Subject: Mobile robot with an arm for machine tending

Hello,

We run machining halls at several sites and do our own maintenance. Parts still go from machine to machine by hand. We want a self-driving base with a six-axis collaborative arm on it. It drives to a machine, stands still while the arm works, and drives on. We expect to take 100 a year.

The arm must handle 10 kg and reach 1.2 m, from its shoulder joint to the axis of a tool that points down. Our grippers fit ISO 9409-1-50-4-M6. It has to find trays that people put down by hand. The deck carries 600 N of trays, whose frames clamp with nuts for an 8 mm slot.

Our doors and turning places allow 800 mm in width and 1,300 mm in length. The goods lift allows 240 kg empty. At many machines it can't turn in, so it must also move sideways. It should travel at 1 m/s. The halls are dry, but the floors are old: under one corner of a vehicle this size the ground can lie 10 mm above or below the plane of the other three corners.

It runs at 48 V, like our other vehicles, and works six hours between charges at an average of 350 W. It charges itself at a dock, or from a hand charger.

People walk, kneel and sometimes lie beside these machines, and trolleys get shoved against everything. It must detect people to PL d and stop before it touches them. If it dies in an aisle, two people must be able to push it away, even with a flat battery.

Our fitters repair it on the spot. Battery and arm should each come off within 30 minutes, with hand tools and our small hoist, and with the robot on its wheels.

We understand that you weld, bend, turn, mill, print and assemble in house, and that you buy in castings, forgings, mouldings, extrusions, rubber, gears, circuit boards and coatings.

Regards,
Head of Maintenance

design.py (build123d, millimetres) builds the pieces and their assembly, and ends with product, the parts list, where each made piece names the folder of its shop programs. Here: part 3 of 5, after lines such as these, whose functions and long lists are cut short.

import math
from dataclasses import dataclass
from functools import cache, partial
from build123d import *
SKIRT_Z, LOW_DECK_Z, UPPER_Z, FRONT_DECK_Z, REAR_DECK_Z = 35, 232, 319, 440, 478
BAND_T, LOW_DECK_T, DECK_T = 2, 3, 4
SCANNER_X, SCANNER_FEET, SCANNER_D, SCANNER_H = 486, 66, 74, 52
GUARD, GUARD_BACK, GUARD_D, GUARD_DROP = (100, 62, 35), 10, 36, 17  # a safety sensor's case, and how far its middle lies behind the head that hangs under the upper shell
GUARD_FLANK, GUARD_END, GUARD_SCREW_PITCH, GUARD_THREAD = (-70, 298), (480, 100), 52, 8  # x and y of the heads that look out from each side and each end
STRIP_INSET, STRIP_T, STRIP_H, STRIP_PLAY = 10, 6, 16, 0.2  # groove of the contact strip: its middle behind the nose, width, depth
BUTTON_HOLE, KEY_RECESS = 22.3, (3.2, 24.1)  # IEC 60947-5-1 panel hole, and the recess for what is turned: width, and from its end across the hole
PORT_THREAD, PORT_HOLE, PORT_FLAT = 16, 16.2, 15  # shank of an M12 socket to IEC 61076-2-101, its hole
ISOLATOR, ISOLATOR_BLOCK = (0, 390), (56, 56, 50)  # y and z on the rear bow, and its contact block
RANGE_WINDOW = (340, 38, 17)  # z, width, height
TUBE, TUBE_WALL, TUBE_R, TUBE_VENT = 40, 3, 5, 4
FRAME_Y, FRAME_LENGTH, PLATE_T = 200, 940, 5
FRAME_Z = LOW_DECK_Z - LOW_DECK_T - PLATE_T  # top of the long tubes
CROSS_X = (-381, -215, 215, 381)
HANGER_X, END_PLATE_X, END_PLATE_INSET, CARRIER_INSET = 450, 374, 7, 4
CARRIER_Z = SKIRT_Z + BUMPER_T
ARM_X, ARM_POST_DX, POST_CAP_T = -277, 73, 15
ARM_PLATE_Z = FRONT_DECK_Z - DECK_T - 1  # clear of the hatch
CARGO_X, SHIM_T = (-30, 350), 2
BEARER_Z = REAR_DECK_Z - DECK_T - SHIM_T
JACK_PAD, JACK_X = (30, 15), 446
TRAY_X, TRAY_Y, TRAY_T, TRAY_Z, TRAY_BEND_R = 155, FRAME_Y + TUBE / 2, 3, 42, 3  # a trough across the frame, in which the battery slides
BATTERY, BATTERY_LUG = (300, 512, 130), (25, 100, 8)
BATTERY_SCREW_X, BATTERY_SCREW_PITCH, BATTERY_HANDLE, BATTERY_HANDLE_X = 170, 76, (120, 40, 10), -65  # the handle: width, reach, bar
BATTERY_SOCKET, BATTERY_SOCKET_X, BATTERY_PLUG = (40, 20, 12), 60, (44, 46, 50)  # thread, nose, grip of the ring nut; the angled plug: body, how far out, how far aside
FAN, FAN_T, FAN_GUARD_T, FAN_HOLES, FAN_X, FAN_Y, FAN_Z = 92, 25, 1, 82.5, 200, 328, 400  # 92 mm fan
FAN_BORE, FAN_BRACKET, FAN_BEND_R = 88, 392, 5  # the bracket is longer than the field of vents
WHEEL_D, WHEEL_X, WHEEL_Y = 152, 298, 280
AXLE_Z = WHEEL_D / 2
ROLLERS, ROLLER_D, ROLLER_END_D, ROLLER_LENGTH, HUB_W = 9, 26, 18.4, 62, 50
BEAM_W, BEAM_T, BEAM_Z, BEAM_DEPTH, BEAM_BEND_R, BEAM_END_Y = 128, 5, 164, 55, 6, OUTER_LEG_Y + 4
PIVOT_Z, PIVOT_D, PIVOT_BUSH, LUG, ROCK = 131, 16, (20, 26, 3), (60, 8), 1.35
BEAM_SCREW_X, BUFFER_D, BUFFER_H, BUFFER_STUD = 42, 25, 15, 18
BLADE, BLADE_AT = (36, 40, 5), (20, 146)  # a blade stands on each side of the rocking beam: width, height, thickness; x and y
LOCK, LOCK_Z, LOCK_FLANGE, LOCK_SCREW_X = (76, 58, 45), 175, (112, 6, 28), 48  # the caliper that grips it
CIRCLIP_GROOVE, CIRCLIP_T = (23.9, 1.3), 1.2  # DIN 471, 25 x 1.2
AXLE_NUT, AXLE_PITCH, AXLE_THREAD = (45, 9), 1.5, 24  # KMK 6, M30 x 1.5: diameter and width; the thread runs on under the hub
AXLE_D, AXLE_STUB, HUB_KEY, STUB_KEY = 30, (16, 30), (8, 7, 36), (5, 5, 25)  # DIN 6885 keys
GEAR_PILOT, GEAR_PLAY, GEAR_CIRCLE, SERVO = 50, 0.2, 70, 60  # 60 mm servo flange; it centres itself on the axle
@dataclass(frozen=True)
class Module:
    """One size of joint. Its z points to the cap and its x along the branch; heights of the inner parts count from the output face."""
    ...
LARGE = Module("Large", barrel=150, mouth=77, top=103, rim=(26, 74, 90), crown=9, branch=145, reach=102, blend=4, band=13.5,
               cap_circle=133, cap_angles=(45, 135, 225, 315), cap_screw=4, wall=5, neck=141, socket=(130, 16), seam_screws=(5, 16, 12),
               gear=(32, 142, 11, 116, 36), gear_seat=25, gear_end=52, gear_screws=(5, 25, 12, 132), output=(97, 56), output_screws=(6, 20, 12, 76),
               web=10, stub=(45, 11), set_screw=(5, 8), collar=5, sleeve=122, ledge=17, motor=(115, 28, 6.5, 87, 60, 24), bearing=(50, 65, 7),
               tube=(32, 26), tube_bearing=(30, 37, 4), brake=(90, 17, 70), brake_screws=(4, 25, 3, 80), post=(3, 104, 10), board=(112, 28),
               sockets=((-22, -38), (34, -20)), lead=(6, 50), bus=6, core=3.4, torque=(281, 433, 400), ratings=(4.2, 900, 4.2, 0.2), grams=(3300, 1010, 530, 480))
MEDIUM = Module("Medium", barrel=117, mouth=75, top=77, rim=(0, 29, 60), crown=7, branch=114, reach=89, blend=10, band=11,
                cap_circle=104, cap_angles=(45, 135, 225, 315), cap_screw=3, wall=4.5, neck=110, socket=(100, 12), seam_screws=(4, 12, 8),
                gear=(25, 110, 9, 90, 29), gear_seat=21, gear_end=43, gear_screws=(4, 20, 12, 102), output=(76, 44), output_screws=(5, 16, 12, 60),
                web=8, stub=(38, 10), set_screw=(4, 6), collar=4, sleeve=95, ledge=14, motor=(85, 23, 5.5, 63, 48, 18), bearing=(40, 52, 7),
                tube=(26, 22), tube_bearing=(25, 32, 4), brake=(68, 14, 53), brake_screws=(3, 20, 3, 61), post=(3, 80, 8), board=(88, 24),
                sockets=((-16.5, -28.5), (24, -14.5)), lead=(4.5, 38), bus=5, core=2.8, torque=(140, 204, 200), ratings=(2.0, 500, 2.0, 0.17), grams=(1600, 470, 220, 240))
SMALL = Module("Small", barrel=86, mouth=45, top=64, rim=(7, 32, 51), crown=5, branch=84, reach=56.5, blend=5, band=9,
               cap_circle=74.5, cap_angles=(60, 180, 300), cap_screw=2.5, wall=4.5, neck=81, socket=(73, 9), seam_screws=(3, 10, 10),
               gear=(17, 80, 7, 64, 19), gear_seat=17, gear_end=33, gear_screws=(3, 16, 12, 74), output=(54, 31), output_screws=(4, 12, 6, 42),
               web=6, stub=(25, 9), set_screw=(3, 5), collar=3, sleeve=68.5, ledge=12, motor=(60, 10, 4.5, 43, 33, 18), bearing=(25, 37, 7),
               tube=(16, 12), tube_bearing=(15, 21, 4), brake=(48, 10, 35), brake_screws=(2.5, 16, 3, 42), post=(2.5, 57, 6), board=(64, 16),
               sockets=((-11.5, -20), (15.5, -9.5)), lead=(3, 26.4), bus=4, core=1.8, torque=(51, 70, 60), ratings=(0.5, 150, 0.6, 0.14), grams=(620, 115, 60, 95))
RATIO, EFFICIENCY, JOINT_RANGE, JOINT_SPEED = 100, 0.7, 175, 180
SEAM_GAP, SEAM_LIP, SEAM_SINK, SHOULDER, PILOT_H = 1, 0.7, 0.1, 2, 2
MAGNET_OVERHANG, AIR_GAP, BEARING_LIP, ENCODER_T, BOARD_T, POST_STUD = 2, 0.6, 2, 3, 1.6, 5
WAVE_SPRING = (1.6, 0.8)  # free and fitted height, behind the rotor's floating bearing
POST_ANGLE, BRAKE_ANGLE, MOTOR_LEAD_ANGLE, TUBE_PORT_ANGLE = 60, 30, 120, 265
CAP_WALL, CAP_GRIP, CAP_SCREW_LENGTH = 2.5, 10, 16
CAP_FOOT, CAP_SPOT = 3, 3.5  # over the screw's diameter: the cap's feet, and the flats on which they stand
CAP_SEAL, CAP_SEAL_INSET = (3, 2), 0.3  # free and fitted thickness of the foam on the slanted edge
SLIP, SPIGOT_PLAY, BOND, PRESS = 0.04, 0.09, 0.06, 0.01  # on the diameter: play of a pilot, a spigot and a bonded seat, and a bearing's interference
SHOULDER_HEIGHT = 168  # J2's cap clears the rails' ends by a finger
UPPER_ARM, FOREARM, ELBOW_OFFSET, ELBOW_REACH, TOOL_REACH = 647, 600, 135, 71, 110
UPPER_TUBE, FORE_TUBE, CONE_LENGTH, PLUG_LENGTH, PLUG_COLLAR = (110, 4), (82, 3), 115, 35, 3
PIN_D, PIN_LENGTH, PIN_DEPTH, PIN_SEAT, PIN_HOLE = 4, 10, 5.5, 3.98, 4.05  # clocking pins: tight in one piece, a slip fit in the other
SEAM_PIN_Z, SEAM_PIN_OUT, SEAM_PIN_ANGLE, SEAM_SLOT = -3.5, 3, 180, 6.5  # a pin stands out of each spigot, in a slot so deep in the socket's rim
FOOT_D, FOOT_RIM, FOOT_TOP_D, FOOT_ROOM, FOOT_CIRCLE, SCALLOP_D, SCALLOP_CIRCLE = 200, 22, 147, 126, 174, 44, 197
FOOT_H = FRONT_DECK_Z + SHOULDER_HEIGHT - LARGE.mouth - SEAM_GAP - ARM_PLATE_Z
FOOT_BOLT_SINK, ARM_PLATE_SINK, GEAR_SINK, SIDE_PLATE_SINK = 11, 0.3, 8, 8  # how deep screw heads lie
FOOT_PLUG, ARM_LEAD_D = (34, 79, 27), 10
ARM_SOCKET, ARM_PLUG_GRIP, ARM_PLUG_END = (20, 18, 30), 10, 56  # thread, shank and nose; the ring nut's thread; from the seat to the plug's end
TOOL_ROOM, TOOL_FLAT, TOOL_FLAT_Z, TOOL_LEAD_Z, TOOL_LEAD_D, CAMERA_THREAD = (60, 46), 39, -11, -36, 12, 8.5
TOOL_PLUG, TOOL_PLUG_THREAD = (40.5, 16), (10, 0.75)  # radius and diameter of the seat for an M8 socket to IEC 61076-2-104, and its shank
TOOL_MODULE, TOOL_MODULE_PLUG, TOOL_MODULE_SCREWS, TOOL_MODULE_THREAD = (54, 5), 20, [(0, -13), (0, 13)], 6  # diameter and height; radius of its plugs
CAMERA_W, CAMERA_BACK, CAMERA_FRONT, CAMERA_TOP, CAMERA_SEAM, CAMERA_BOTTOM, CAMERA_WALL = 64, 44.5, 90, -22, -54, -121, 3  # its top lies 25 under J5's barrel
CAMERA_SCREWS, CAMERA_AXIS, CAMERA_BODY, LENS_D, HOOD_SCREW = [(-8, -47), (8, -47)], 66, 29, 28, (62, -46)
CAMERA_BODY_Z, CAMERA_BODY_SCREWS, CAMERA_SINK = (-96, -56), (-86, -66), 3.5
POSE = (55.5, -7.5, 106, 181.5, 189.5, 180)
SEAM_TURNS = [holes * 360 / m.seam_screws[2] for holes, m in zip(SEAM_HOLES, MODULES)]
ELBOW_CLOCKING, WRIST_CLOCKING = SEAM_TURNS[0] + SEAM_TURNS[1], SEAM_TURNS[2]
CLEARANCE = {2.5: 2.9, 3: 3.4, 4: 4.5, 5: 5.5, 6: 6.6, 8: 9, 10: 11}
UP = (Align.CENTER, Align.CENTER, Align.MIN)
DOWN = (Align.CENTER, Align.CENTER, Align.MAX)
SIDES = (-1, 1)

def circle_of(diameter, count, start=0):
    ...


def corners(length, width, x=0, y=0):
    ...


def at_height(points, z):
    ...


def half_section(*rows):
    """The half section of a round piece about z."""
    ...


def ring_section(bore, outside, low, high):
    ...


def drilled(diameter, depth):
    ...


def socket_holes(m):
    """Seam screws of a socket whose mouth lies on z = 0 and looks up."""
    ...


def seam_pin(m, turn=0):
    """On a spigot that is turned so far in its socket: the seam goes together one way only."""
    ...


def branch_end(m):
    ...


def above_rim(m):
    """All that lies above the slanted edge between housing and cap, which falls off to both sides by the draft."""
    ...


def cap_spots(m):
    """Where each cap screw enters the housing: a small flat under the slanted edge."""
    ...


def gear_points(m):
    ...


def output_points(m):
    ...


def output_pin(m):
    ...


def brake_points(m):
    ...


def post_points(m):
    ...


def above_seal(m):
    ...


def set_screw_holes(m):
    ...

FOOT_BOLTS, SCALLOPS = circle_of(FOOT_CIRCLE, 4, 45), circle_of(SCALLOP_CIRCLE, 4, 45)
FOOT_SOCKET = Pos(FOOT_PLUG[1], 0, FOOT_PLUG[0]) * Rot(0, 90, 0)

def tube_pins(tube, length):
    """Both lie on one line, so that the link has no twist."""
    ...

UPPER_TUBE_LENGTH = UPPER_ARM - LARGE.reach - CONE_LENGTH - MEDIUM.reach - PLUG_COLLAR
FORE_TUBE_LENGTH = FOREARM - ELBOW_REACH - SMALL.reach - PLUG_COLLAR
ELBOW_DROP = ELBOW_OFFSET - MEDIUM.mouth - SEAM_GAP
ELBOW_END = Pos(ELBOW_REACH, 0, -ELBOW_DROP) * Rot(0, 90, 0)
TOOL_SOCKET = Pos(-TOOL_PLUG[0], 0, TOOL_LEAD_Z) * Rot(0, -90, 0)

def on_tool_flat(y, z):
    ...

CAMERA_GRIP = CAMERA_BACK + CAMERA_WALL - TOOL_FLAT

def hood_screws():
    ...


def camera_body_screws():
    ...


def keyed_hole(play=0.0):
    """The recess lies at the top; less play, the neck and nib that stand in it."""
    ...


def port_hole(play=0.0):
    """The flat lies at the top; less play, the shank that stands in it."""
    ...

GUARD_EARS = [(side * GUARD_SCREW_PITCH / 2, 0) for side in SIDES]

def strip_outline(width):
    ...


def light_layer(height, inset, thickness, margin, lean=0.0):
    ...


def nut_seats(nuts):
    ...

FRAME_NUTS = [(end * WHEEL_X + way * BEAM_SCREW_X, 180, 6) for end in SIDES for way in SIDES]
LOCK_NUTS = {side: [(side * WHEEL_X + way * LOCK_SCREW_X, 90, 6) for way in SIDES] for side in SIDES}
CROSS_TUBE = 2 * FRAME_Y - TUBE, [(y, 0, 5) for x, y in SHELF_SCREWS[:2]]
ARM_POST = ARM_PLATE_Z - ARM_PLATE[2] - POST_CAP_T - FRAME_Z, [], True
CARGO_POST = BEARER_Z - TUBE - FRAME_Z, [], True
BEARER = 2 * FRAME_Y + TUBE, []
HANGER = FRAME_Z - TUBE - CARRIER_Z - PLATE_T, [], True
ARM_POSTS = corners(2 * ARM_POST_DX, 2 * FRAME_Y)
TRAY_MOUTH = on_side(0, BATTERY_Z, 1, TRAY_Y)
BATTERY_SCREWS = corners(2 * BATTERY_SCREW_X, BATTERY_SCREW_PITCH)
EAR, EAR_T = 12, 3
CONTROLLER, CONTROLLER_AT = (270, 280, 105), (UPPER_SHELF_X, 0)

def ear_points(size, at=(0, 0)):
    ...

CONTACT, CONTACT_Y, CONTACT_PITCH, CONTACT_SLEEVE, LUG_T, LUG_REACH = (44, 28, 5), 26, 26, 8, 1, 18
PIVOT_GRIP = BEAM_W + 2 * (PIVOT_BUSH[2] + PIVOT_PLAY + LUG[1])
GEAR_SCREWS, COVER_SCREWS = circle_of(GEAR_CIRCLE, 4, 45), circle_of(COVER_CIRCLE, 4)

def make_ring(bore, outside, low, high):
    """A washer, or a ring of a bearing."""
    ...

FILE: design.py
# ---------------------------------------------------------------- In the joints
def make_reducer_case(m):
    """Flexspline flange and the outer ring of the crossed roller bearing."""
    _, outside, flange, body, _ = m.gear
    with BuildPart() as case:
        revolve(half_section((m.output[0] + 1, 1), (body - 2, 1, 0.5), (body - 2, m.gear_seat - flange), (outside, m.gear_seat - flange, 0.5), (outside, m.gear_seat, 0.3),
                             (body, m.gear_seat), (body, m.gear_end, 0.5), (m.stub[0] + 1, m.gear_end), (m.stub[0] + 1, m.gear_seat - 2), (m.output[0] + 1, m.gear_seat - 2)), axis=Axis.Z)
        with Locations(*at_height(gear_points(m), m.gear_seat)):
            drilled(CLEARANCE[m.gear_screws[0]], flange)
    return case.part


def output_thread(m):
    return m.output_screws[1] - m.web + 2


def make_reducer_output(m):
    with BuildPart() as output:
        revolve(half_section((m.output[1], 0), (m.output[0], 0, 0.5), (m.output[0], m.gear_seat - 2.3), (m.stub[0] + 1, m.gear_seat - 2.3), (m.stub[0] + 1, PILOT_H + 0.5), (m.output[1], PILOT_H + 0.5)), axis=Axis.Z)
        with Locations(*[Pos(x, y) * Rot(180, 0, 0) for x, y in output_points(m)]):
            drilled(m.output_screws[0], output_thread(m))
        with Locations(Pos(*output_pin(m)) * Rot(180, 0, 0)):
            drilled(PIN_HOLE, PIN_LENGTH / 2 + 1)
    return output.part


def set_screw_tips(m):
    return [hole * Pos(0, 0, (m.stub[0] - m.motor[4] - 3) / 2 - 0.5) for hole in set_screw_holes(m)]


def make_wave_generator(m):
    """The reducer's hollow input, with two flats."""
    with BuildPart() as shaft:
        revolve(half_section((m.gear[4], PILOT_H + 2), (m.stub[0], PILOT_H + 2), (m.stub[0], m.rotor_z, 0.5), (m.gear[4], m.rotor_z)), axis=Axis.Z)
        with Locations(*set_screw_tips(m)):
            Box(m.stub[1] - 1, m.stub[0], 2, align=UP, mode=Mode.SUBTRACT)
    return shaft.part


def make_stator(m):
    outside, stack, winding, inside, _, slots = m.motor
    with BuildPart() as stator:
        revolve(half_section((inside, 0), (inside + 3, 0), (inside + 3, -winding, 1), (outside - 5, -winding, 1), (outside - 5, 0), (outside, 0), (outside, stack),
                             (outside - 5, stack), (outside - 5, stack + winding, 1), (inside + 3, stack + winding, 1), (inside + 3, stack), (inside, stack)), axis=Axis.Z)
        with PolarLocations(inside / 2, slots):
            Box(2.4, 1.2, stack, align=UP, mode=Mode.SUBTRACT)
    return stator.part


def make_rotor(m):
    _, stack, _, inside, bore, slots = m.motor
    with BuildPart() as rotor:
        revolve(ring_section(bore, inside - 2 * AIR_GAP, 0, stack + 2 * MAGNET_OVERHANG), axis=Axis.Z)
        with PolarLocations(inside / 2 - AIR_GAP, slots + 2, 5):
            Box(5, 0.6, stack + 2 * MAGNET_OVERHANG, align=UP, mode=Mode.SUBTRACT)
    return rotor.part


def make_brake_magnet(m):
    """Coil, springs, armature and cover of a spring-applied brake."""
    (outside, height, disc), bore = m.brake, m.bearing[0] + 4
    with BuildPart() as brake:
        revolve(half_section((bore, 0), (outside, 0), (outside, height, 0.3), (bore, height), (bore, 0.8 * height), (disc + 1, 0.8 * height), (disc + 1, 0.6 * height), (bore, 0.6 * height)), axis=Axis.Z)
        with Locations(*at_height(brake_points(m), height)):
            drilled(m.brake_screws[0] + 0.3, height)
    return brake.part


def make_brake_disc(m):
    (_, height, disc), (bore, flats) = m.brake, m.hub
    with BuildPart() as brake:
        revolve(half_section((bore, 1), (bore + 4, 1), (bore + 4, 0.6 * height + 0.15), (disc, 0.6 * height + 0.15), (disc, 0.8 * height - 0.15), (bore + 4, 0.8 * height - 0.15),
                             (bore + 4, height + 0.5), (bore, height + 0.5)), axis=Axis.Z)
        with Locations(*[(0, side * (bore + flats + 1) / 4, 1) for side in SIDES]):
            Box(0.4 * bore, (bore - flats + 1) / 2, height - 0.5, align=UP)
    return brake.part


def make_motor_encoder_ring(m):
    bore, outside = m.hub[0], m.brake[2]
    with BuildPart() as ring:
        revolve(half_section((bore, 0.5 - ENCODER_T), (outside, 0.5 - ENCODER_T), (outside, ENCODER_T), (bore + 2, ENCODER_T), (bore + 2, 0), (bore, 0)), axis=Axis.Z)
    return ring.part


def make_output_encoder_ring(m):
    bore, outside = m.tube_bearing[0], m.hub[0]
    with BuildPart() as ring:
        revolve(half_section((bore, 0), (bore + 1.6, 0), (bore + 1.6, 0.5), (outside, 0.5), (outside, ENCODER_T), (bore, ENCODER_T)), axis=Axis.Z)
    return ring.part


def make_encoder_reader(m):
    """One read head over each ring."""
    with BuildPart() as reader:
        with BuildSketch():
            Circle(m.brake[0] / 2 - 3)
            with PolarLocations(m.post[1] / 2 - 6, 3, POST_ANGLE):
                SlotCenterToCenter(12, 7)
            Circle(m.tube[1] / 2 + 1, mode=Mode.SUBTRACT)
            with Locations(*post_points(m)):
                Circle((m.post[0] + 0.2) / 2, mode=Mode.SUBTRACT)
        extrude(amount=BOARD_T)
        with Locations((0, (m.tube_bearing[0] + m.bearing[0] - 1) / 4), (0, -(m.bearing[0] + 1 + m.brake[2]) / 4)):
            Box(6, 4, 1.2, align=DOWN)
    return reader.part


def make_wave_spring(m):
    return make_ring(m.bearing[1] - 5.5, m.bearing[1] - 0.5, 0, WAVE_SPRING[1])


def make_cap_seal(m):
    """As the cap squeezes it."""
    with BuildPart() as seal:
        revolve(ring_section(m.barrel - 2 * m.wall + 2 * CAP_SEAL_INSET, m.barrel - 2 * CAP_SEAL_INSET, m.rim[0] - 10, m.top), axis=Axis.Z)
        add(above_rim(m), mode=Mode.INTERSECT)
        add(above_seal(m), mode=Mode.SUBTRACT)
        with Locations(*cap_spots(m)):
            Cylinder((m.cap_screw + CAP_SPOT) / 2, 2 * CAP_GRIP, mode=Mode.SUBTRACT)
    return seal.part


def make_tool_module():
    """Potted; the bus plugs in on top, the camera and the tool socket at its sides."""
    diameter, height = TOOL_MODULE
    with BuildPart() as module:
        Cylinder(diameter / 2, height, align=UP)
        with Locations(*[(side * (TOOL_MODULE_PLUG - 4), 0, height) for side in SIDES]):
            Box(8, 16, 8, align=UP)
        with Locations(*at_height(TOOL_MODULE_SCREWS, height)):
            drilled(CLEARANCE[3], height)
    return module.part


def make_tool_socket():
    shank = TOOL_PLUG_THREAD[0]
    with BuildPart() as socket:
        revolve(half_section((0, -9), (shank, -9, 0.5), (shank, 0), (10, 7, 0.5), (8, 7), (8, 2), (5.5, 2), (5.5, 6.5), (0, 6.5)), axis=Axis.Z)
        with BuildSketch():
            RegularPolygon(6, 6, major_radius=False)
            Circle(4.5, mode=Mode.SUBTRACT)
        extrude(amount=4)
    return socket.part


def make_camera():
    low, high = CAMERA_BODY_Z
    with BuildPart() as camera:
        with Locations((CAMERA_AXIS, 0, low)):
            Box(CAMERA_BODY, CAMERA_BODY, high - low, align=UP)
            Cylinder(LENS_D / 2, low - CAMERA_BOTTOM, align=DOWN)
        with Locations((CAMERA_AXIS, 0, CAMERA_BOTTOM)):
            Cylinder(LENS_D / 2 - 3, 2, align=UP, mode=Mode.SUBTRACT)
        with Locations(*[Pos(CAMERA_AXIS - CAMERA_BODY / 2, 0, z) * Rot(0, -90, 0) for z in CAMERA_BODY_SCREWS]):
            drilled(3, 6)
    return camera.part


def make_arm_socket():
    """A rib in its nose keys the plug."""
    size, shank, nose = ARM_SOCKET
    with BuildPart() as socket:
        revolve(half_section((0, -shank), (size, -shank, 1), (size, 0), (25, 0), (25, 4, 0.5), (size, 4), (size, nose, 0.5), (16, nose, 0.5), (16, nose - ARM_PLUG_GRIP),
                             (0, nose - ARM_PLUG_GRIP)), axis=Axis.Z)
        with Locations((-8, 0, nose - ARM_PLUG_GRIP)):
            Box(2, 2, ARM_PLUG_GRIP - 1, align=UP)
    return socket.part


def make_arm_plug():
    """With ring nut and boot; the flat plug at its lead's other end goes through the slot in the step to the controller."""
    (size, _, nose), mouth = ARM_SOCKET, ARM_SOCKET[2] - ARM_PLUG_GRIP
    with BuildPart() as plug:
        revolve(half_section((0, mouth + 0.5), (15.8, mouth + 0.5, 0.5), (15.8, nose), (size, nose), (size, mouth), (24, mouth, 0.5), (24, 44), (21, 44), (21, 49), (16, 50),
                             (14, ARM_PLUG_END), (ARM_LEAD_D, ARM_PLUG_END), (ARM_LEAD_D, ARM_PLUG_END - ARM_LEAD_D), (0, ARM_PLUG_END - ARM_LEAD_D)), axis=Axis.Z)
        with BuildSketch(Plane.XY.offset(nose)):
            RegularPolygon(15, 8)
        extrude(amount=14)
        with Locations((-8, 0, nose)):
            Box(2.4, 2.2, ARM_PLUG_GRIP, align=DOWN, mode=Mode.SUBTRACT)
    return plug.part


# ---------------------------------------------------------------- In the wheel units
def roller_places(hand):
    """They lie like a right-hand (1) or left-hand (-1) thread."""
    return [Rot(0, 0, -90 + 360 * k / ROLLERS) * Pos((WHEEL_D - ROLLER_D) / 2, 0, 0) * Rot(-45 * hand, 0, 0) for k in range(ROLLERS)]


def keyway(key, shaft, length):
    """In a hub, from z = 0 up."""
    Box(key[0] + SLIP, shaft / 2 + key[1] - round(0.58 * key[1]) + 0.3, length, align=(Align.CENTER, Align.MIN, Align.MIN), mode=Mode.SUBTRACT)


def make_mecanum_hub(hand):
    """Two star plates on a keyed boss, with the rollers' pins and nuts."""
    end = ROLLER_LENGTH / 2 + 0.3
    with BuildPart() as carrier:
        Cylinder(2.5, ROLLER_LENGTH + 19)
        for side in SIDES:
            with BuildSketch(Plane.XY.offset(side * end)):
                with Locations((-11, 0)):
                    SlotCenterToCenter(22, 13)
            extrude(amount=side * 3)
            with BuildSketch(Plane.XY.offset(side * (end + 3))):
                RegularPolygon(4.5, 6)
            extrude(amount=side * 4)
    with BuildPart() as hub:
        revolve(half_section((AXLE_D, -HUB_W / 2), (96, -HUB_W / 2), (96, 4 - HUB_W / 2), (50, 4 - HUB_W / 2), (50, HUB_W / 2 - 4), (96, HUB_W / 2 - 4), (96, HUB_W / 2), (AXLE_D, HUB_W / 2)), axis=Axis.Z)
        add([place * carrier.part for place in roller_places(hand)])
        with Locations((0, 0, -HUB_W / 2)):
            keyway(HUB_KEY, AXLE_D, HUB_W)
    return hub.part

def make_mecanum_roller():
    half = ROLLER_LENGTH / 2
    with BuildPart() as roller:
        with BuildSketch(Plane.XZ):
            with BuildLine():
                ThreePointArc((ROLLER_END_D / 2, -half), (ROLLER_D / 2, 0), (ROLLER_END_D / 2, half))
                Polyline((ROLLER_END_D / 2, half), (2.55, half), (2.55, -half), (ROLLER_END_D / 2, -half))
            make_face()
        revolve(axis=Axis.Z)
    return roller.part


def make_axle_circlip():
    """As it sits in its groove; it thins toward its two lugs."""
    inner = CIRCLIP_GROOVE[0] / 2
    with BuildPart() as clip:
        with BuildSketch():
            with Locations((0, 0.6)):
                Circle(inner + 2.4)
            Rectangle(12, inner + 4, align=(Align.CENTER, Align.MAX))
            Circle(inner, mode=Mode.SUBTRACT)
            Rectangle(4, inner + 4, align=(Align.CENTER, Align.MAX), mode=Mode.SUBTRACT)
            with Locations(*[(side * 4, -inner - 2) for side in SIDES]):
                Circle(1, mode=Mode.SUBTRACT)
        extrude(amount=-CIRCLIP_T)
    return clip.part


def make_axle_nut():
    outside, width = AXLE_NUT
    with BuildPart() as nut:
        revolve(half_section((AXLE_D, 0), (outside, 0, 2), (outside, width, 0.5), (AXLE_D, width)), axis=Axis.Z)
        with PolarLocations(outside / 2, 4):
            Box(4, 5, width, align=UP, mode=Mode.SUBTRACT)
    return nut.part


GEAR_LENGTH, SERVO_LENGTH, GEAR_OUTPUT_D, GEAR_CARRIER = 68, 118, 30, (40, -20)


def make_gear_motor():
    """Planetary gearbox, servo, brake and encoder; its flange lies on z = 0"""
    with BuildPart() as motor:
        with BuildSketch():
            RectangleRounded(SERVO + 2, SERVO + 2, 5)
        extrude(amount=-12)
        Cylinder(SERVO / 2, GEAR_LENGTH, align=DOWN)
        with BuildSketch(Plane.XY.offset(-GEAR_LENGTH)) as body:
            Rectangle(SERVO, SERVO)
            chamfer(body.vertices(), 7)
        extrude(amount=-SERVO_LENGTH)
        Cylinder(GEAR_PILOT / 2, 1.8, align=UP)
        with Locations((0, 0, 2)):
            drilled(GEAR_OUTPUT_D + 0.4, AXLE_STUB[1])
        with Locations((0, 0, GEAR_CARRIER[1] + 0.2)):
            drilled(GEAR_CARRIER[0] + 0.4, AXLE_STUB[1] + GEAR_CARRIER[1] + 4.4)
        with Locations(*GEAR_SCREWS):
            drilled(5, 11)
        with Locations((0, 0, -GEAR_LENGTH - SERVO_LENGTH)):
            Cylinder(8, 4, align=DOWN)
    return motor.part


def make_gear_motor_output():
    """The planet carrier, with the hollow shaft that slides on the axle."""
    (bore, deep), (carrier, carrier_z) = AXLE_STUB, GEAR_CARRIER
    with BuildPart() as output:
        revolve(half_section((0, -deep - 4), (carrier, -deep - 4), (carrier, carrier_z), (GEAR_OUTPUT_D, carrier_z), (GEAR_OUTPUT_D, 1.5), (bore, 1.5, 0.5), (bore, -deep - 1), (0, -deep - 1)),
                axis=Axis.Z)
        with Locations((0, 0, -deep)):
            keyway(STUB_KEY, bore, 2 * deep)
    return output.part


def make_pivot_bush():
    outside, flange, thickness = PIVOT_BUSH
    with BuildPart() as bush:
        revolve(half_section((PIVOT_D, thickness), (flange, thickness), (flange, 0), (outside + 4 * PRESS, 0), (outside + 4 * PRESS, -9, 0.5), (PIVOT_D, -9)), axis=Axis.Z)
    return bush.part


LOCK_FACE = FRAME_Y - TUBE / 2


def lock_screws():
    return [Pos(way * LOCK_SCREW_X, LOCK_FACE - LOCK_FLANGE[1], FRAME_Z - TUBE / 2) * Rot(90, 0, 0) for way in SIDES]


def make_axle_lock():
    """Shut on its blade; motor, screw and floating jaws lie in the case"""
    (width, height, thickness), (x, y) = BLADE, BLADE_AT
    with BuildPart() as lock:
        with BuildSketch(Plane.XZ.offset(-LOCK_FACE)):
            with Locations((0, LOCK_Z + LOCK[2] / 2)):
                RectangleRounded(LOCK[0], LOCK[2], 6)
        extrude(amount=LOCK[1])
        with Locations((0, LOCK_FACE, FRAME_Z - TUBE / 2)):
            Box(*LOCK_FLANGE, align=(Align.CENTER, Align.MAX, Align.CENTER))
        with Locations((x, y, BEAM_Z)):
            Box(thickness + 6, width + 14, height + 7, align=UP, mode=Mode.SUBTRACT)
        with Locations(*[(x + way * (thickness + 3) / 2, y, LOCK_Z + 5) for way in SIDES]):  # pads
            Box(3, width - 10, 18, align=UP)
        with Locations(*lock_screws()):
            drilled(CLEARANCE[6], LOCK_FLANGE[1])
    return lock.part


def make_buffer():
    with BuildPart() as buffer:
        revolve(half_section((0, -BUFFER_STUD), (6, -BUFFER_STUD, 0.6), (6, 0), (BUFFER_D, 0), (BUFFER_D, BUFFER_H), (0, BUFFER_H)), axis=Axis.Z)
    return buffer.part


# ---------------------------------------------------------------- Sensors and controls
SCANNER_BASE_H = 27


def make_scanner_base():
    with BuildPart() as base:
        Cylinder(SCANNER_D / 2, SCANNER_BASE_H, align=UP)
        with BuildSketch():
            with PolarLocations(SCANNER_FEET / math.sqrt(2) - 8, 4, 45):
                SlotCenterToCenter(16, 8)
            with Locations(*corners(SCANNER_FEET, SCANNER_FEET)):
                Circle(CLEARANCE[3] / 2, mode=Mode.SUBTRACT)
        extrude(amount=3)
    return base.part


def make_scanner_head():
    with BuildPart() as head:
        revolve(half_section((0, SCANNER_BASE_H), (SCANNER_D + 2, SCANNER_BASE_H), (SCANNER_D, SCANNER_H, 2), (0, SCANNER_H)), axis=Axis.Z)
        with BuildSketch(Plane(Rot(0, 0, 35) * Pos(SCANNER_D / 2 - 5, 0, SCANNER_BASE_H + 11) * Rot(90, 90, 0))):
            RectangleRounded(22, 9, 2)
        extrude(amount=10, mode=Mode.SUBTRACT)
    return head.part


def make_guard_sensor():
    """Its case lies on the shell's floor, and its head looks out and down from under it"""
    with BuildPart() as sensor:
        revolve(half_section((0, 0), (GUARD_D, 0), (GUARD_D, -DECK_T - GUARD_DROP, 2), (0, -DECK_T - GUARD_DROP)), axis=Axis.Z)
        with BuildSketch():
            with Locations((0, -GUARD_BACK)):
                RectangleRounded(*GUARD[:2], 6)
        extrude(amount=GUARD[2])
        with Locations(*[Pos(x, y) * Rot(180, 0, 0) for x, y in GUARD_EARS]):
            drilled(3, GUARD_THREAD)
    return sensor.part


BUTTON_THREAD, STOP_PLATE_T, NUT_Z = 22, 1.5, -BAND_T - 0.13


def keyed_neck():
    return keyed_hole(BUTTON_HOLE - BUTTON_THREAD)


def make_stop_button():
    with BuildPart() as button:
        revolve(half_section((0, -14), (BUTTON_THREAD, -14), (BUTTON_THREAD, STOP_PLATE_T), (30, STOP_PLATE_T), (30, 12), (26, 12), (26, 14), (38, 16), (38, 24), (33, 28), (18, 30), (14, 29), (0, 29)), axis=Axis.Z)
        extrude(Pos(0, 0, STOP_PLATE_T) * keyed_neck(), amount=-STOP_PLATE_T - BAND_T)
    return button.part


def make_stop_button_plate():
    with BuildPart() as plate:
        with BuildSketch():
            Circle(60 / 2)
            add(keyed_hole(), mode=Mode.SUBTRACT)
        extrude(amount=STOP_PLATE_T)
    return plate.part


def make_stop_button_block():
    with BuildPart() as block:
        with Locations((0, 0, NUT_Z)):
            Cylinder(15, 14, align=DOWN)
        with Locations((0, 0, NUT_Z - 14)):
            Box(30, 36, 26, align=DOWN)
        drilled(BUTTON_THREAD, 15)
    return block.part


def make_isolator_handle():
    with BuildPart() as handle:
        revolve(half_section((0, -14), (BUTTON_THREAD, -14), (BUTTON_THREAD, 0), (52, 0), (52, 8, 2), (0, 8)), axis=Axis.Z)
        extrude(keyed_neck(), amount=-BAND_T)
        with BuildSketch(Plane.XY.offset(8)):
            SlotOverall(46, 11, rotation=90)
        extrude(amount=18)
    return handle.part


def make_isolator_block():
    with BuildPart() as block:
        with Locations((0, 0, NUT_Z)):
            Cylinder(15, 14, align=DOWN)
        with Locations((0, 0, NUT_Z - 14)):
            Box(*ISOLATOR_BLOCK, align=DOWN)
        drilled(BUTTON_THREAD, 15)
    return block.part


def make_push_button():
    with BuildPart() as button:
        revolve(half_section((0, -30), (16, -30), (16, -16), (BUTTON_THREAD, -16), (BUTTON_THREAD, 0), (25, 0), (23, 2), (18, 2), (18, 1), (16, 1), (16, 2), (0, 2)), axis=Axis.Z)
    return button.part


FITTING_DEPTH, FITTING_THREAD, BEZEL = 30, 14, (30, 6)
SELECTOR_KNOB, MODE_KEY, PORT_CAP, ANTENNA = (26, 8, 14), (20, 2.5, 22), (20, 14), (46, 16)
PANEL_NUTS = {PORT_THREAD: (1.5, 19, 2.8, 2.6), BUTTON_THREAD: (1, 26, 2.5, 4.3)}  # by thread: pitch, across flats, height, grams


def keyed_fitting():
    """Bezel, neck and contacts of a switch or socket for a 22 mm hole"""
    with BuildPart() as body:
        revolve(half_section((0, -FITTING_DEPTH), (20, -FITTING_DEPTH, 1), (20, -FITTING_THREAD), (BUTTON_THREAD, -FITTING_THREAD), (BUTTON_THREAD, 0), (BEZEL[0], 0), (*BEZEL, 1), (0, BEZEL[1])),
                axis=Axis.Z)
        extrude(keyed_neck(), amount=-BAND_T)
    return body.part


def make_rotary_switch(grip):
    """grip: length, width and height of its knob or key."""
    with BuildPart() as switch:
        add(keyed_fitting())
        with BuildSketch(Plane.XY.offset(BEZEL[1])):
            SlotOverall(*grip[:2], rotation=90)
        extrude(amount=grip[2])
    return switch.part


def make_charge_socket():
    with BuildPart() as socket:
        add(keyed_fitting())
        with Locations(*at_height(circle_of(11, 3, 90), BEZEL[1])):
            drilled(4, 14)
    return socket.part


def make_port(diameter, height):
    """A capped socket, or the antenna, on a shank with a flat"""
    with BuildPart() as part:
        revolve(half_section((0, 0), (diameter, 0), (diameter, height, 2), (0, height)), axis=Axis.Z)
        extrude(port_hole(PORT_HOLE - PORT_THREAD), amount=-FITTING_THREAD)
    return part.part


def make_range_sensor():
    width, height = RANGE_WINDOW[1] - 0.6, RANGE_WINDOW[2] - 0.6
    with BuildPart() as sensor:
        Box(width, height, 18, align=DOWN)
        with Locations((0, 0, -BAND_T - 0.36)):
            Box(width + 12, height + 8, 2, align=DOWN)
        with GridLocations(17, 0, 2, 1):
            Box(13, 11, 1.5, align=DOWN, mode=Mode.SUBTRACT)
    return sensor.part


def make_light_strip():
    return light_layer(10, BAND_T + 1.75, 1.6, 1)


def make_contact_strip():
    with BuildPart() as strip:
        extrude(strip_outline(STRIP_T - STRIP_PLAY), amount=STRIP_H - 1, dir=(0, 0, -1))
    return strip.part


def make_fan():
    with BuildPart() as fan:
        with BuildSketch():
            RectangleRounded(FAN, FAN, 5)
            Circle(FAN_BORE / 2, mode=Mode.SUBTRACT)
            with Locations(*corners(FAN_HOLES, FAN_HOLES)):
                Circle(CLEARANCE[4] / 2, mode=Mode.SUBTRACT)
        extrude(amount=FAN_T)
        with PolarLocations(0, 2):
            Box(FAN - 1, 4, 3, align=UP)
        Cylinder(17, 3, align=UP)
    return fan.part


def make_fan_impeller():
    with BuildPart() as impeller:
        with Locations((0, 0, 3.3)):
            Cylinder(17, FAN_T - 5, align=UP)
        with Locations(*[Rot(0, 0, 360 * k / 7) * Pos(28, 0, 13.5) * Rot(40, 0, 0) for k in range(7)]):
            Box(28, 18, 1.2)
    return impeller.part


def make_fan_guard():
    eyes = corners(FAN_HOLES, FAN_HOLES)
    with BuildPart() as guard:
        with BuildSketch():
            for radius in range(FAN // 2 - 2, 10, -7):
                Circle(radius)
                Circle(radius - 1.6, mode=Mode.SUBTRACT)
            for angle in (45, -45):
                Rectangle(FAN_HOLES * math.sqrt(2), 3, rotation=angle)
            with Locations(*eyes):
                Circle(4.5)
                Circle(CLEARANCE[4] / 2, mode=Mode.SUBTRACT)
        extrude(amount=FAN_GUARD_T)
    return guard.part


# ---------------------------------------------------------------- Power and control units
TERMINAL_H, TERMINAL_IN = 6, 8


def make_unit(size, fins=0):
    """A case with two ears, and a row of plugs along each end of its top."""
    length, width, height = size
    with BuildPart() as unit:
        with BuildSketch():
            RectangleRounded(length, width, 4)
        extrude(amount=height)
        with BuildSketch():
            RectangleRounded(length + 2 * EAR, width - 10, 3)
            with Locations(*ear_points(size)):
                Circle(CLEARANCE[4] / 2, mode=Mode.SUBTRACT)
        extrude(amount=EAR_T)
        with Locations((0, 0, height)):
            if width < 200:
                with GridLocations(length - 2 * TERMINAL_IN, 0, 2, 1):
                    Box(12, width - 10, TERMINAL_H, align=UP)
            if fins:
                with GridLocations(0, (width - 16) / fins, 1, fins):
                    Box(length - 40, (width - 16) / fins / 2, 10, align=DOWN, mode=Mode.SUBTRACT)
    return unit.part


SOCKET_H = 4
CONTROLLER_SOCKETS = {"power": ((-109, -CONTROLLER[1] / 2, 42), -90), "logic": ((-65, -CONTROLLER[1] / 2, 42), -90), "arm": ((-CONTROLLER[0] / 2, 0, 70), 180),
                      "stop": ((0, CONTROLLER[1] / 2, 78), 90), "network": ((90, CONTROLLER[1] / 2, 78), 90), "release": ((CONTROLLER[0] / 2, -60, 56), 0),
                      "selector": ((CONTROLLER[0] / 2, -60, 78), 0)}


def controller_socket(name):
    """Its z points out of the case."""
    spot, angle = CONTROLLER_SOCKETS[name]
    return Pos(spot) * Rot(0, 0, angle) * Rot(90, 90, 0)


def make_arm_controller():
    """With a keyed socket for each lead."""
    with BuildPart() as controller:
        add(make_unit(CONTROLLER, fins=16))
        with Locations(*[controller_socket(name) for name in CONTROLLER_SOCKETS]):
            Box(36, 16, SOCKET_H, align=UP)
    return controller.part


def make_cable_lug():
    with BuildPart() as lug:
        with BuildSketch():
            Circle(5.5)
            Rectangle(6, LUG_REACH, align=(Align.CENTER, Align.MIN))
            Circle(5.3 / 2, mode=Mode.SUBTRACT)
        extrude(amount=LUG_T)
        with BuildSketch(Plane.XZ.offset(-LUG_REACH)):
            with Locations((0, 3)):
                RectangleRounded(5.6, 5.6, 2)
        extrude(amount=8)
    return lug.part


def make_bearer_shim():
    with BuildPart() as shim:
        Box(TUBE - 2 * TUBE_R, BEARER[0], SHIM_T, align=UP)
    return shim.part


def make_battery():
    """A slide-in pack: its front plate lies on z = 0, with the handle and the socket."""
    (length, depth, height), (span, reach, bar), (size, nose, grip) = BATTERY, BATTERY_HANDLE, BATTERY_SOCKET
    with BuildPart() as pack:
        with BuildSketch():
            RectangleRounded(length, height, 6)
        extrude(amount=-depth)
        chamfer(pack.edges().group_by(Axis.Z)[0], 3)
        with BuildSketch():
            RectangleRounded(2 * (TRAY_X + BATTERY_LUG[0]), height, 6)
            with Locations(*BATTERY_SCREWS):
                Circle(CLEARANCE[6] / 2, mode=Mode.SUBTRACT)
        extrude(amount=EAR_T)
        with BuildSketch(Plane.XZ):
            with Locations((BATTERY_HANDLE_X, 0)):
                RectangleRounded(span, 2 * reach, 1.5 * bar)
                RectangleRounded(span - 2 * bar, 2 * (reach - bar), bar / 2, mode=Mode.SUBTRACT)
        extrude(amount=bar / 2, both=True)
        with Locations((BATTERY_SOCKET_X, 0, nose)):
            Cylinder(size / 2, nose, align=DOWN)
            drilled(size - 6, grip)
    return pack.part


def make_battery_plug():
    (size, nose, grip), (body, out, aside) = BATTERY_SOCKET, BATTERY_PLUG
    with BuildPart() as plug:
        revolve(half_section((0, nose - grip + 0.5), (size - 6.4, nose - grip + 0.5, 1), (size - 6.4, nose), (size, nose), (size, nose - grip), (size + 12, nose - grip, 1), (size + 12, nose + 3, 1),
                             (body + 2, nose + 3), (body + 2, out + body / 2 + 3, 2), (0, out + body / 2 + 3)), axis=Axis.Z)
        with Locations(Pos(0, 0, out) * Rot(0, 90, 0)):
            Cylinder(body / 2, aside, align=UP)
    return plug.part


# ================================================================ Where each copy stands, and the order of assembly
# Screws in metal are locked with medium thread locker; those that bear on plastic have a nylon patch instead.
PLACES, BODIES, JOINS, SCREWS = {}, {"base": []}, [], {}
SCREW_NAMES = {"ISO4762": "Cap screw", "ISO7380": "Button screw", "ISO10642": "Countersunk screw", "ISO4026": "Set screw"}
ABOVE, BELOW, FLIP, ENDS = (0, 0, 1), (0, 0, -1), Rot(180, 0, 0), {-1: Rot(0, 0, 180), 1: Location()}


def point(frame, x=0, y=0, z=0):
    return [round(v, 4) for v in (frame * Pos(x, y, z)).position]


def heading(frame, way=ABOVE):
    return [round(v, 6) for v in (frame * Pos(*way)).position - frame.position]


def put(piece, body, place):
    PLACES.setdefault(piece, []).append(place)
    name = f"{piece}-{len(PLACES[piece])}"
    BODIES.setdefault(body, []).append(name)
    return name


def join(kind, first, *others):
    JOINS.extend([first, other, kind] for other in others)


def first(*copies):
    return {"put": list(copies)}


def step(copies, way, travel, frame=Location()):
    return {"put": [copies] if isinstance(copies, str) else list(copies), "from": heading(frame, way), "travel": travel}


def fitted(name, steps, way, travel, frame=Location()):
    """A group that is built aside, and the step that brings it."""
    return [{"group": name, "steps": steps}, step("@" + name, way, travel, frame)]


def screwed(standard, thread, length, body, places, sunk=0):
    """Screws at these places; those that point the same way share a step."""
    piece, ways = f"{SCREW_NAMES[standard]} M{thread:g}x{length:g}", {}
    SCREWS[piece] = (standard, thread, length)
    for place in places:
        ways.setdefault(tuple(round(v, 4) + 0.0 for v in heading(place)), []).append(put(piece, body, place))
    return [step(copies, way, length + 3 + sunk) for way, copies in ways.items()]


def over(frame, points, z, turn=Location()):
    return [frame * Pos(x, y, z) * turn for x, y in points]


def pinned(holder, body, places, proud=PIN_LENGTH / 2):
    """Clocking pins, pressed into the holder down the z of these places."""
    pins = [put("Clocking pin", body, place * Pos(0, 0, proud - PIN_LENGTH)) for place in places]
    join("press", holder, *pins)
    return step(pins, ABOVE, PIN_LENGTH + 5, places[0])


def bearing(name, inner_body, outer_body, place):
    return put(f"{name} inner ring", inner_body, place), put(f"{name} outer ring", outer_body, place)


# ---------------------------------------------------------------- Arm
FOOT = Pos(ARM_X, 0, ARM_PLATE_Z)
WRIST_OFFSET = SMALL.mouth + SEAM_GAP + SMALL.reach
J1 = Pos(ARM_X, 0, FRONT_DECK_Z + SHOULDER_HEIGHT) * Rot(0, 0, POSE[0])
J2 = J1 * branch_end(LARGE) * Pos(0, 0, SEAM_GAP + LARGE.mouth) * Rot(0, 0, 180 + POSE[1])
J3 = J2 * Pos(UPPER_ARM, 0, 0) * Rot(ELBOW_CLOCKING, 0, 0) * Rot(0, 0, 180)
ELBOW = J3 * Pos(0, 0, -MEDIUM.mouth - SEAM_GAP) * Rot(0, 0, POSE[2])
J4 = ELBOW * Pos(FOREARM, 0, -ELBOW_DROP) * Rot(WRIST_CLOCKING, 0, 0) * Rot(0, 0, 180)
J5 = J4 * Pos(0, 0, -WRIST_OFFSET) * Rot(0, 0, POSE[3]) * Rot(0, -90, 0)
J6 = J5 * Pos(0, 0, -WRIST_OFFSET) * Rot(0, 0, POSE[4]) * Rot(0, -90, 0)
TOOL = J6 * Pos(0, 0, -SMALL.mouth - SEAM_GAP) * Rot(0, 0, POSE[5])


@dataclass
class ArmJoint:
    name: str
    m: Module
    frame: Location
    housing: str  # the link that carries the housing
    output: str  # the link that holds the output
    socket: Location  # where it does so
    zero: float

    @property
    def face(self):
        return self.frame * Pos(0, 0, -self.m.mouth)

    @property
    def branch(self):
        return self.frame * branch_end(self.m)


ARM_JOINTS = [
    ArmJoint("J1", LARGE, J1, "shoulder", "base", FOOT * Pos(0, 0, FOOT_H), 180 - POSE[0]),
    ArmJoint("J2", LARGE, J2, "upper arm", "shoulder", J1 * branch_end(LARGE), -POSE[1]),
    ArmJoint("J3", MEDIUM, J3, "upper arm", "forearm", ELBOW, 180 - POSE[2]),
    ArmJoint("J4", SMALL, J4, "forearm", "wrist 1", J5 * branch_end(SMALL), 0),
    ArmJoint("J5", SMALL, J5, "wrist 1", "wrist 2", J6 * branch_end(SMALL), 0),
    ArmJoint("J6", SMALL, J6, "wrist 2", "tool", TOOL, 0)]
DRIVES, COUPLES, HINGES = [], [], []


def joint_module(j):
    """The drive is built as a cartridge, screwed into the housing from its mouth, and finished from the cap's side.
    Its three leads are plugged into the driver's keyed sockets above the housing, before the board goes down on its standoffs."""
    m, face, out, rotor_body, size = j.m, j.face, j.socket * Pos(0, 0, SEAM_GAP), f"{j.name} rotor", j.m.name
    length, up = m.mouth + m.top, lambda z: j.face * Pos(0, 0, z)
    shell, sleeve = put(f"{size} housing", j.housing, j.frame), put(f"{size} motor sleeve", j.housing, face)
    stator = put(f"{size} stator", j.housing, up(m.stack_z))
    rear = bearing(f"{size} rotor bearing", rotor_body, j.housing, up(m.bearing_z))
    reducer = put(f"{size} reducer case", j.housing, face), put(f"{size} reducer output", j.output, out), put(f"{size} wave generator", rotor_body, face)
    shaft, rotor = put(f"{size} rotor shaft", rotor_body, face), put(f"{size} rotor", rotor_body, up(m.rotor_z))
    brake = put(f"{size} brake magnet", j.housing, up(m.brake_z)), put(f"{size} brake disc", rotor_body, up(m.brake_z))
    flange, tube = put(f"{size} output flange", j.output, out), put(f"{size} cable tube", j.output, out)
    steady = bearing(f"{size} tube bearing", j.output, rotor_body, up(m.shaft_end - m.tube_bearing[2]))
    rings = put(f"{size} motor encoder ring", rotor_body, up(m.shaft_end)), put(f"{size} output encoder ring", j.output, up(m.shaft_end))
    spring = put(f"{size} wave spring", j.housing, up(m.bearing_z + m.bearing[2]))
    join("glue", sleeve, stator)  # retaining compound; the rear bearing's outer ring floats against the wave spring
    join("glue", shaft, rotor, rings[0], steady[1])  # the encoder rings with a weak grade, which a puller parts
    join("glue", tube, flange, rings[1])
    join("press", shaft, rear[0])
    join("press", tube, steady[0])
    input_side = [first(*reducer), step(shaft, ABOVE, 20, face),
                  *screwed("ISO4026", *m.set_screw, rotor_body, [face * tip * Pos(0, 0, m.set_screw[1]) for tip in set_screw_tips(m)]), step(rotor, ABOVE, length, face),
                  step(rear, ABOVE, length, face)]
    # The pins are pressed into the bare flange, on an anvil; the reducer takes its pin as a slip fit, so that no force goes through its rollers.
    output_side = [first(flange), pinned(flange, j.output, over(out, [output_pin(m)], 0)), pinned(flange, j.output, [j.socket * seam_pin(m)], SEAM_PIN_OUT), step(tube, ABOVE, 20, face)]
    cartridge = [first(sleeve), step(spring, BELOW, length, face), step(stator, BELOW, length, face), *fitted(f"{j.name} input", input_side, BELOW, length, face),
                 step(brake, ABOVE, 40, face), *screwed("ISO4762", *m.brake_screws[:2], j.housing, over(face, brake_points(m), m.brake_z + m.brake[1]))]
    steps = [first(shell), *fitted(f"{j.name} cartridge", cartridge, BELOW, length, face),
             *screwed("ISO4762", *m.gear_screws[:2], j.housing, over(face, gear_points(m), m.gear_seat - m.gear[2], FLIP)),
             *fitted(f"{j.name} output", output_side, BELOW, length, face),
             *screwed("ISO4762", *m.output_screws[:2], j.output, over(out, output_points(m), -m.web, FLIP)),
             step(steady, ABOVE, 90, face), step(rings[0], ABOVE, 90, face), step(rings[1], ABOVE, 90, face),
             step([put(f"{size} lower standoff", j.housing, at) for at in over(face, post_points(m), m.brake_z)], ABOVE, 90, face),
             step(put(f"{size} encoder reader", j.housing, up(m.reader_z)), ABOVE, 90, face),
             step([put(f"{size} upper standoff", j.housing, at) for at in over(face, post_points(m), m.reader_z + BOARD_T)], ABOVE, 90, face),
             step(put(f"{size} driver board", j.housing, up(m.board_z)), ABOVE, 90, face),
             *screwed("ISO4762", m.post[0], 2 * m.post[0], j.housing, over(face, post_points(m), m.board_z + BOARD_T))]
    on, moves = (j.output, j.housing) if m is LARGE else (j.housing, j.output)
    axis = {"at": point(face), "axis": heading(face)}
    HINGES.append({"name": j.name, "type": "hinge", "on": on, "moves": moves, **axis, "range": [j.zero - JOINT_RANGE, j.zero + JOINT_RANGE]})
    HINGES.append({"name": rotor_body, "type": "hinge", "on": j.housing, "moves": rotor_body, **axis})
    COUPLES.append({"follows": rotor_body, "drive": j.name, "ratio": RATIO if m is LARGE else -RATIO, "between": [reducer[2], reducer[1]], "unit": True})
    DRIVES.append({"joint": j.name, "by": [stator, rotor], "rated": m.rated, "peak": m.torque[2], "speed": JOINT_SPEED, "brake": True})
    return steps


def seam(m, body, socket, ring=None):
    """Radial screws through a socket, and the ring that is stretched over them."""
    screws = screwed("ISO10642", *m.seam_screws[:2], body, [socket * hole * Pos(0, 0, -SEAM_SINK) for hole in socket_holes(m)])
    return [*screws, {"put": [ring or put(f"{m.name} seam ring", body, socket)], "in_place": "opened"}]


def capped(j):
    seal = put(f"{j.m.name} cap seal", j.housing, j.frame)
    join("glue", seal.replace("cap seal", "housing"), seal)  # self-adhesive
    return [step(seal, ABOVE, 90, j.frame), step(put(f"{j.m.name} cap", j.housing, j.frame), ABOVE, 90, j.frame),
            *screwed("ISO4762", j.m.cap_screw, CAP_SCREW_LENGTH, j.housing, [j.frame * Pos(x, y, z + CAP_GRIP) for x, y, z in cap_spots(j.m)], sunk=60)]


def bonded_link(body, pieces, tube, length, place, near_end):
    """A tube with an end bonded in at each side; a pin clocks each end while the epoxy is wet."""
    places = place, near_end, place * Pos(0, 0, length + PLUG_COLLAR) * FLIP
    middle, *ends = (put(piece, body, at) for piece, at in zip(pieces, places))
    join("glue", middle, *ends)
    return [first(middle), step(ends[0], BELOW, 50, place), step(ends[1], ABOVE, 50, place),
            *[pinned(end, body, [place * pin], proud=-0.1) for end, pin in zip(ends, tube_pins(tube, length))]]


def tool_end():
    floor, socket = -TOOL_ROOM[1], TOOL * TOOL_SOCKET
    return [first(put("Tool flange", "tool", TOOL)), step(put("Tool socket", "tool", socket), ABOVE, 20, socket), step(put("Tool module", "tool", TOOL * Pos(0, 0, floor)), ABOVE, 40, TOOL),
            *screwed("ISO7380", 3, 10, "tool", over(TOOL, TOOL_MODULE_SCREWS, floor + TOOL_MODULE[1]), sunk=25)]


def wrist_camera():
    shell, hood = put("Camera housing", "tool", TOOL), put("Camera hood", "tool", TOOL)
    inside = [first(shell), step(put("Camera", "tool", TOOL), ABOVE, 120, TOOL), *screwed("ISO4762", 3, 8, "tool", [TOOL * at * Pos(0, 0, -CAMERA_SINK) for at in camera_body_screws()])]
    return [*fitted("camera", inside, (1, 0, 0), 30, TOOL), *screwed("ISO4762", 4, 16, "tool", [TOOL * on_tool_flat(y, z) * Pos(0, 0, CAMERA_GRIP) for y, z in CAMERA_SCREWS]),
            step(hood, (1, 0, 0), 60, TOOL), *[step(put("Hood screw", "tool", TOOL * at), ABOVE, 15, TOOL * at) for at in hood_screws()]]


def arm():
    """Built, wired and tested on its foot: the plugs of the socket's lead go up J1's tube. It is bolted down whole and plugged in; the bolts go in under the shoulder."""
    j1, j2, j3, j4, j5, j6 = ARM_JOINTS
    cone, socket = j2.branch * Rot(0, 0, SEAM_TURNS[0]), FOOT * FOOT_SOCKET
    upper_arm = bonded_link("upper arm", ("Upper arm tube", "Shoulder cone", "Upper arm end"), UPPER_TUBE, UPPER_TUBE_LENGTH, cone * Pos(0, 0, CONE_LENGTH), cone)
    upper_arm += [pinned(end, "upper arm", [j.branch * seam_pin(j.m)], SEAM_PIN_OUT) for end, j in (("Shoulder cone-1", j2), ("Upper arm end-1", j3))]
    ring = put("Elbow ring", "forearm", ELBOW * ELBOW_END)
    forearm = [*bonded_link("forearm", ("Forearm tube", "Elbow", "Forearm end"), FORE_TUBE, FORE_TUBE_LENGTH, ELBOW * ELBOW_END, ELBOW), {"put": [ring], "in_place": "opened"},
               pinned("Forearm end-1", "forearm", [j4.branch * seam_pin(SMALL)], SEAM_PIN_OUT)]
    join("press", "Forearm tube-1", ring)  # stretched by 2 %
    steps = [first(put("Foot", "base", FOOT)), step(put("Arm socket", "base", socket), ABOVE, 45, socket),
             *fitted("J1 module", joint_module(j1), ABOVE, 30), *seam(LARGE, "base", j1.socket, put("Foot ring", "base", FOOT * Pos(0, 0, FOOT_H - LARGE.band))),
             *fitted("J2 module", joint_module(j2), ABOVE, 30, j2.socket), *seam(LARGE, "shoulder", j2.socket),
             *fitted("upper arm", upper_arm, ABOVE, 30, j2.branch), *seam(LARGE, "upper arm", j2.branch),
             *fitted("J3 module", joint_module(j3), BELOW, 30, j3.branch), *seam(MEDIUM, "upper arm", j3.branch),
             *fitted("forearm", forearm, BELOW, 30, ELBOW), *seam(MEDIUM, "forearm", ELBOW),
             *fitted("J4 module", joint_module(j4), BELOW, 30, j4.branch), *seam(SMALL, "forearm", j4.branch),
             *fitted("J5 module", joint_module(j5), BELOW, 30, j4.socket), *seam(SMALL, "wrist 1", j4.socket),
             *fitted("J6 module", joint_module(j6), BELOW, 30, j5.socket), *seam(SMALL, "wrist 2", j5.socket),
             *fitted("tool end", tool_end(), BELOW, 30, TOOL), *seam(SMALL, "tool", TOOL), *wrist_camera(),
             *[s for j in ARM_JOINTS for s in capped(j)]]
    bolts = screwed("ISO4762", 10, 25, "base", over(FOOT, FOOT_BOLTS, FOOT_RIM - FOOT_BOLT_SINK))[0]["put"]
    return [*fitted("arm", steps, ABOVE, 40), *[{"put": [bolt], "path": [[0, 0, 40], [0, math.copysign(320, y), 0]]} for bolt, (_, y) in zip(bolts, FOOT_BOLTS)],
            {"put": [put("Arm plug", "base", socket)], "path": [[ARM_PLUG_GRIP + 4, 0, 0], [0, -60, 0], [0, 0, 60]]}]


# ---------------------------------------------------------------- Frame
def rivet_nuts(tube, place, nuts):
    steps = [step(put(f"Rivet nut M{thread}", "base", place * seat), ABOVE, 20, place * seat) for seat, thread in nut_seats(nuts)]
    join("crimp", tube, *[s["put"][0] for s in steps])
    return steps

def welded_frame():
    """MIG welded, faced and tapped, and coated; then its rivet nuts are set."""
    low, upright, across = FRAME_Z - TUBE / 2, Rot(0, -90, 0), Rot(0, 0, 90)
    long_places, cross_places = {side: ENDS[side] * Pos(0, FRAME_Y, low) for side in SIDES}, [Pos(x, 0, low) * across for x in CROSS_X]
    tubes, cross = {side: put("Long tube", "base", at) for side, at in long_places.items()}, [put("Cross tube", "base", at) for at in cross_places]
    lugs = [put("Pivot lug", "base", Pos(WHEEL_X + way * PIVOT_GRIP / 2, 0, PIVOT_Z) * Rot(90, -90 * way, 0)) for way in SIDES]
    arm_posts = [put("Arm post", "base", Pos(ARM_X + x, y, FRAME_Z + ARM_POST[0] / 2) * upright) for x, y in ARM_POSTS]
    caps = [put("Post cap", "base", Pos(ARM_X + x, y, FRAME_Z + ARM_POST[0])) for x, y in ARM_POSTS]
    cargo_posts = [put("Cargo post", "base", Pos(x, side * FRAME_Y, FRAME_Z + CARGO_POST[0] / 2) * upright) for x in CARGO_X for side in SIDES]
    bearers = [put("Cargo bearer", "base", Pos(x, 0, BEARER_Z - TUBE / 2) * across) for x in CARGO_X]
    hangers = [put("Bumper hanger", "base", Pos(x, y, CARRIER_Z + PLATE_T + HANGER[0] / 2) * upright) for x, y in corners(2 * HANGER_X, 2 * FRAME_Y)]
    carriers = [put("Bumper carrier", "base", ENDS[end] * Pos(0, 0, CARRIER_Z)) for end in SIDES]
    plates = [put("End plate", "base", ENDS[end] * Pos(0, 0, FRAME_Z)) for end in SIDES]
    pads = [put("Jack pad", "base", Pos(x, y, CARRIER_Z)) for x, y in corners(2 * JACK_X, 2 * FRAME_Y)]
    tray, ears = put("Battery tray", "base", Location()), [put("Battery lug", "base", TRAY_MOUTH * ENDS[end]) for end in SIDES]
    join("weld", tray, *ears)  # from behind, so that their faces stay flat
    for k, side in enumerate(SIDES):
        join("weld", tubes[side], *cross, *arm_posts[k::2], *cargo_posts[k::2], *hangers[k::2], *plates, tray)
        join("weld", bearers[k], *cargo_posts[2 * k:2 * k + 2])
        join("weld", carriers[k], *hangers[2 * k:2 * k + 2], *pads[2 * k:2 * k + 2])
        join("weld", lugs[k], cross[2 + k])
    for post, top in zip(arm_posts, caps):
        join("weld", post, top)
    return [first(tubes[-1]), step(cross, (0, 1, 0), 30), step(tubes[1], (0, 1, 0), 30), step(lugs, BELOW, 30), step(arm_posts + cargo_posts, ABOVE, 30),
            step(caps + bearers, ABOVE, 30), step(hangers, BELOW, 30), step(carriers, BELOW, 30), step(pads, BELOW, 30), step(plates, ABOVE, 30),
            *fitted("battery tray", [first(tray), step(ears, (0, 1, 0), 30)], BELOW, 30),
            *[s for side in SIDES for s in rivet_nuts(tubes[side], long_places[side], FRAME_NUTS + LOCK_NUTS[side])],
            *[s for k in (1, 2) for s in rivet_nuts(cross[k], cross_places[k], CROSS_TUBE[1])]]


# ---------------------------------------------------------------- Wheels
WHEEL_TORQUE, WHEEL_SPEED, WHEELS = (24, 60), 900, []


def axle_frame(end, side):
    return Pos(end * WHEEL_X, 0, AXLE_Z) * ENDS[-side] * Rot(90, 0, 0)
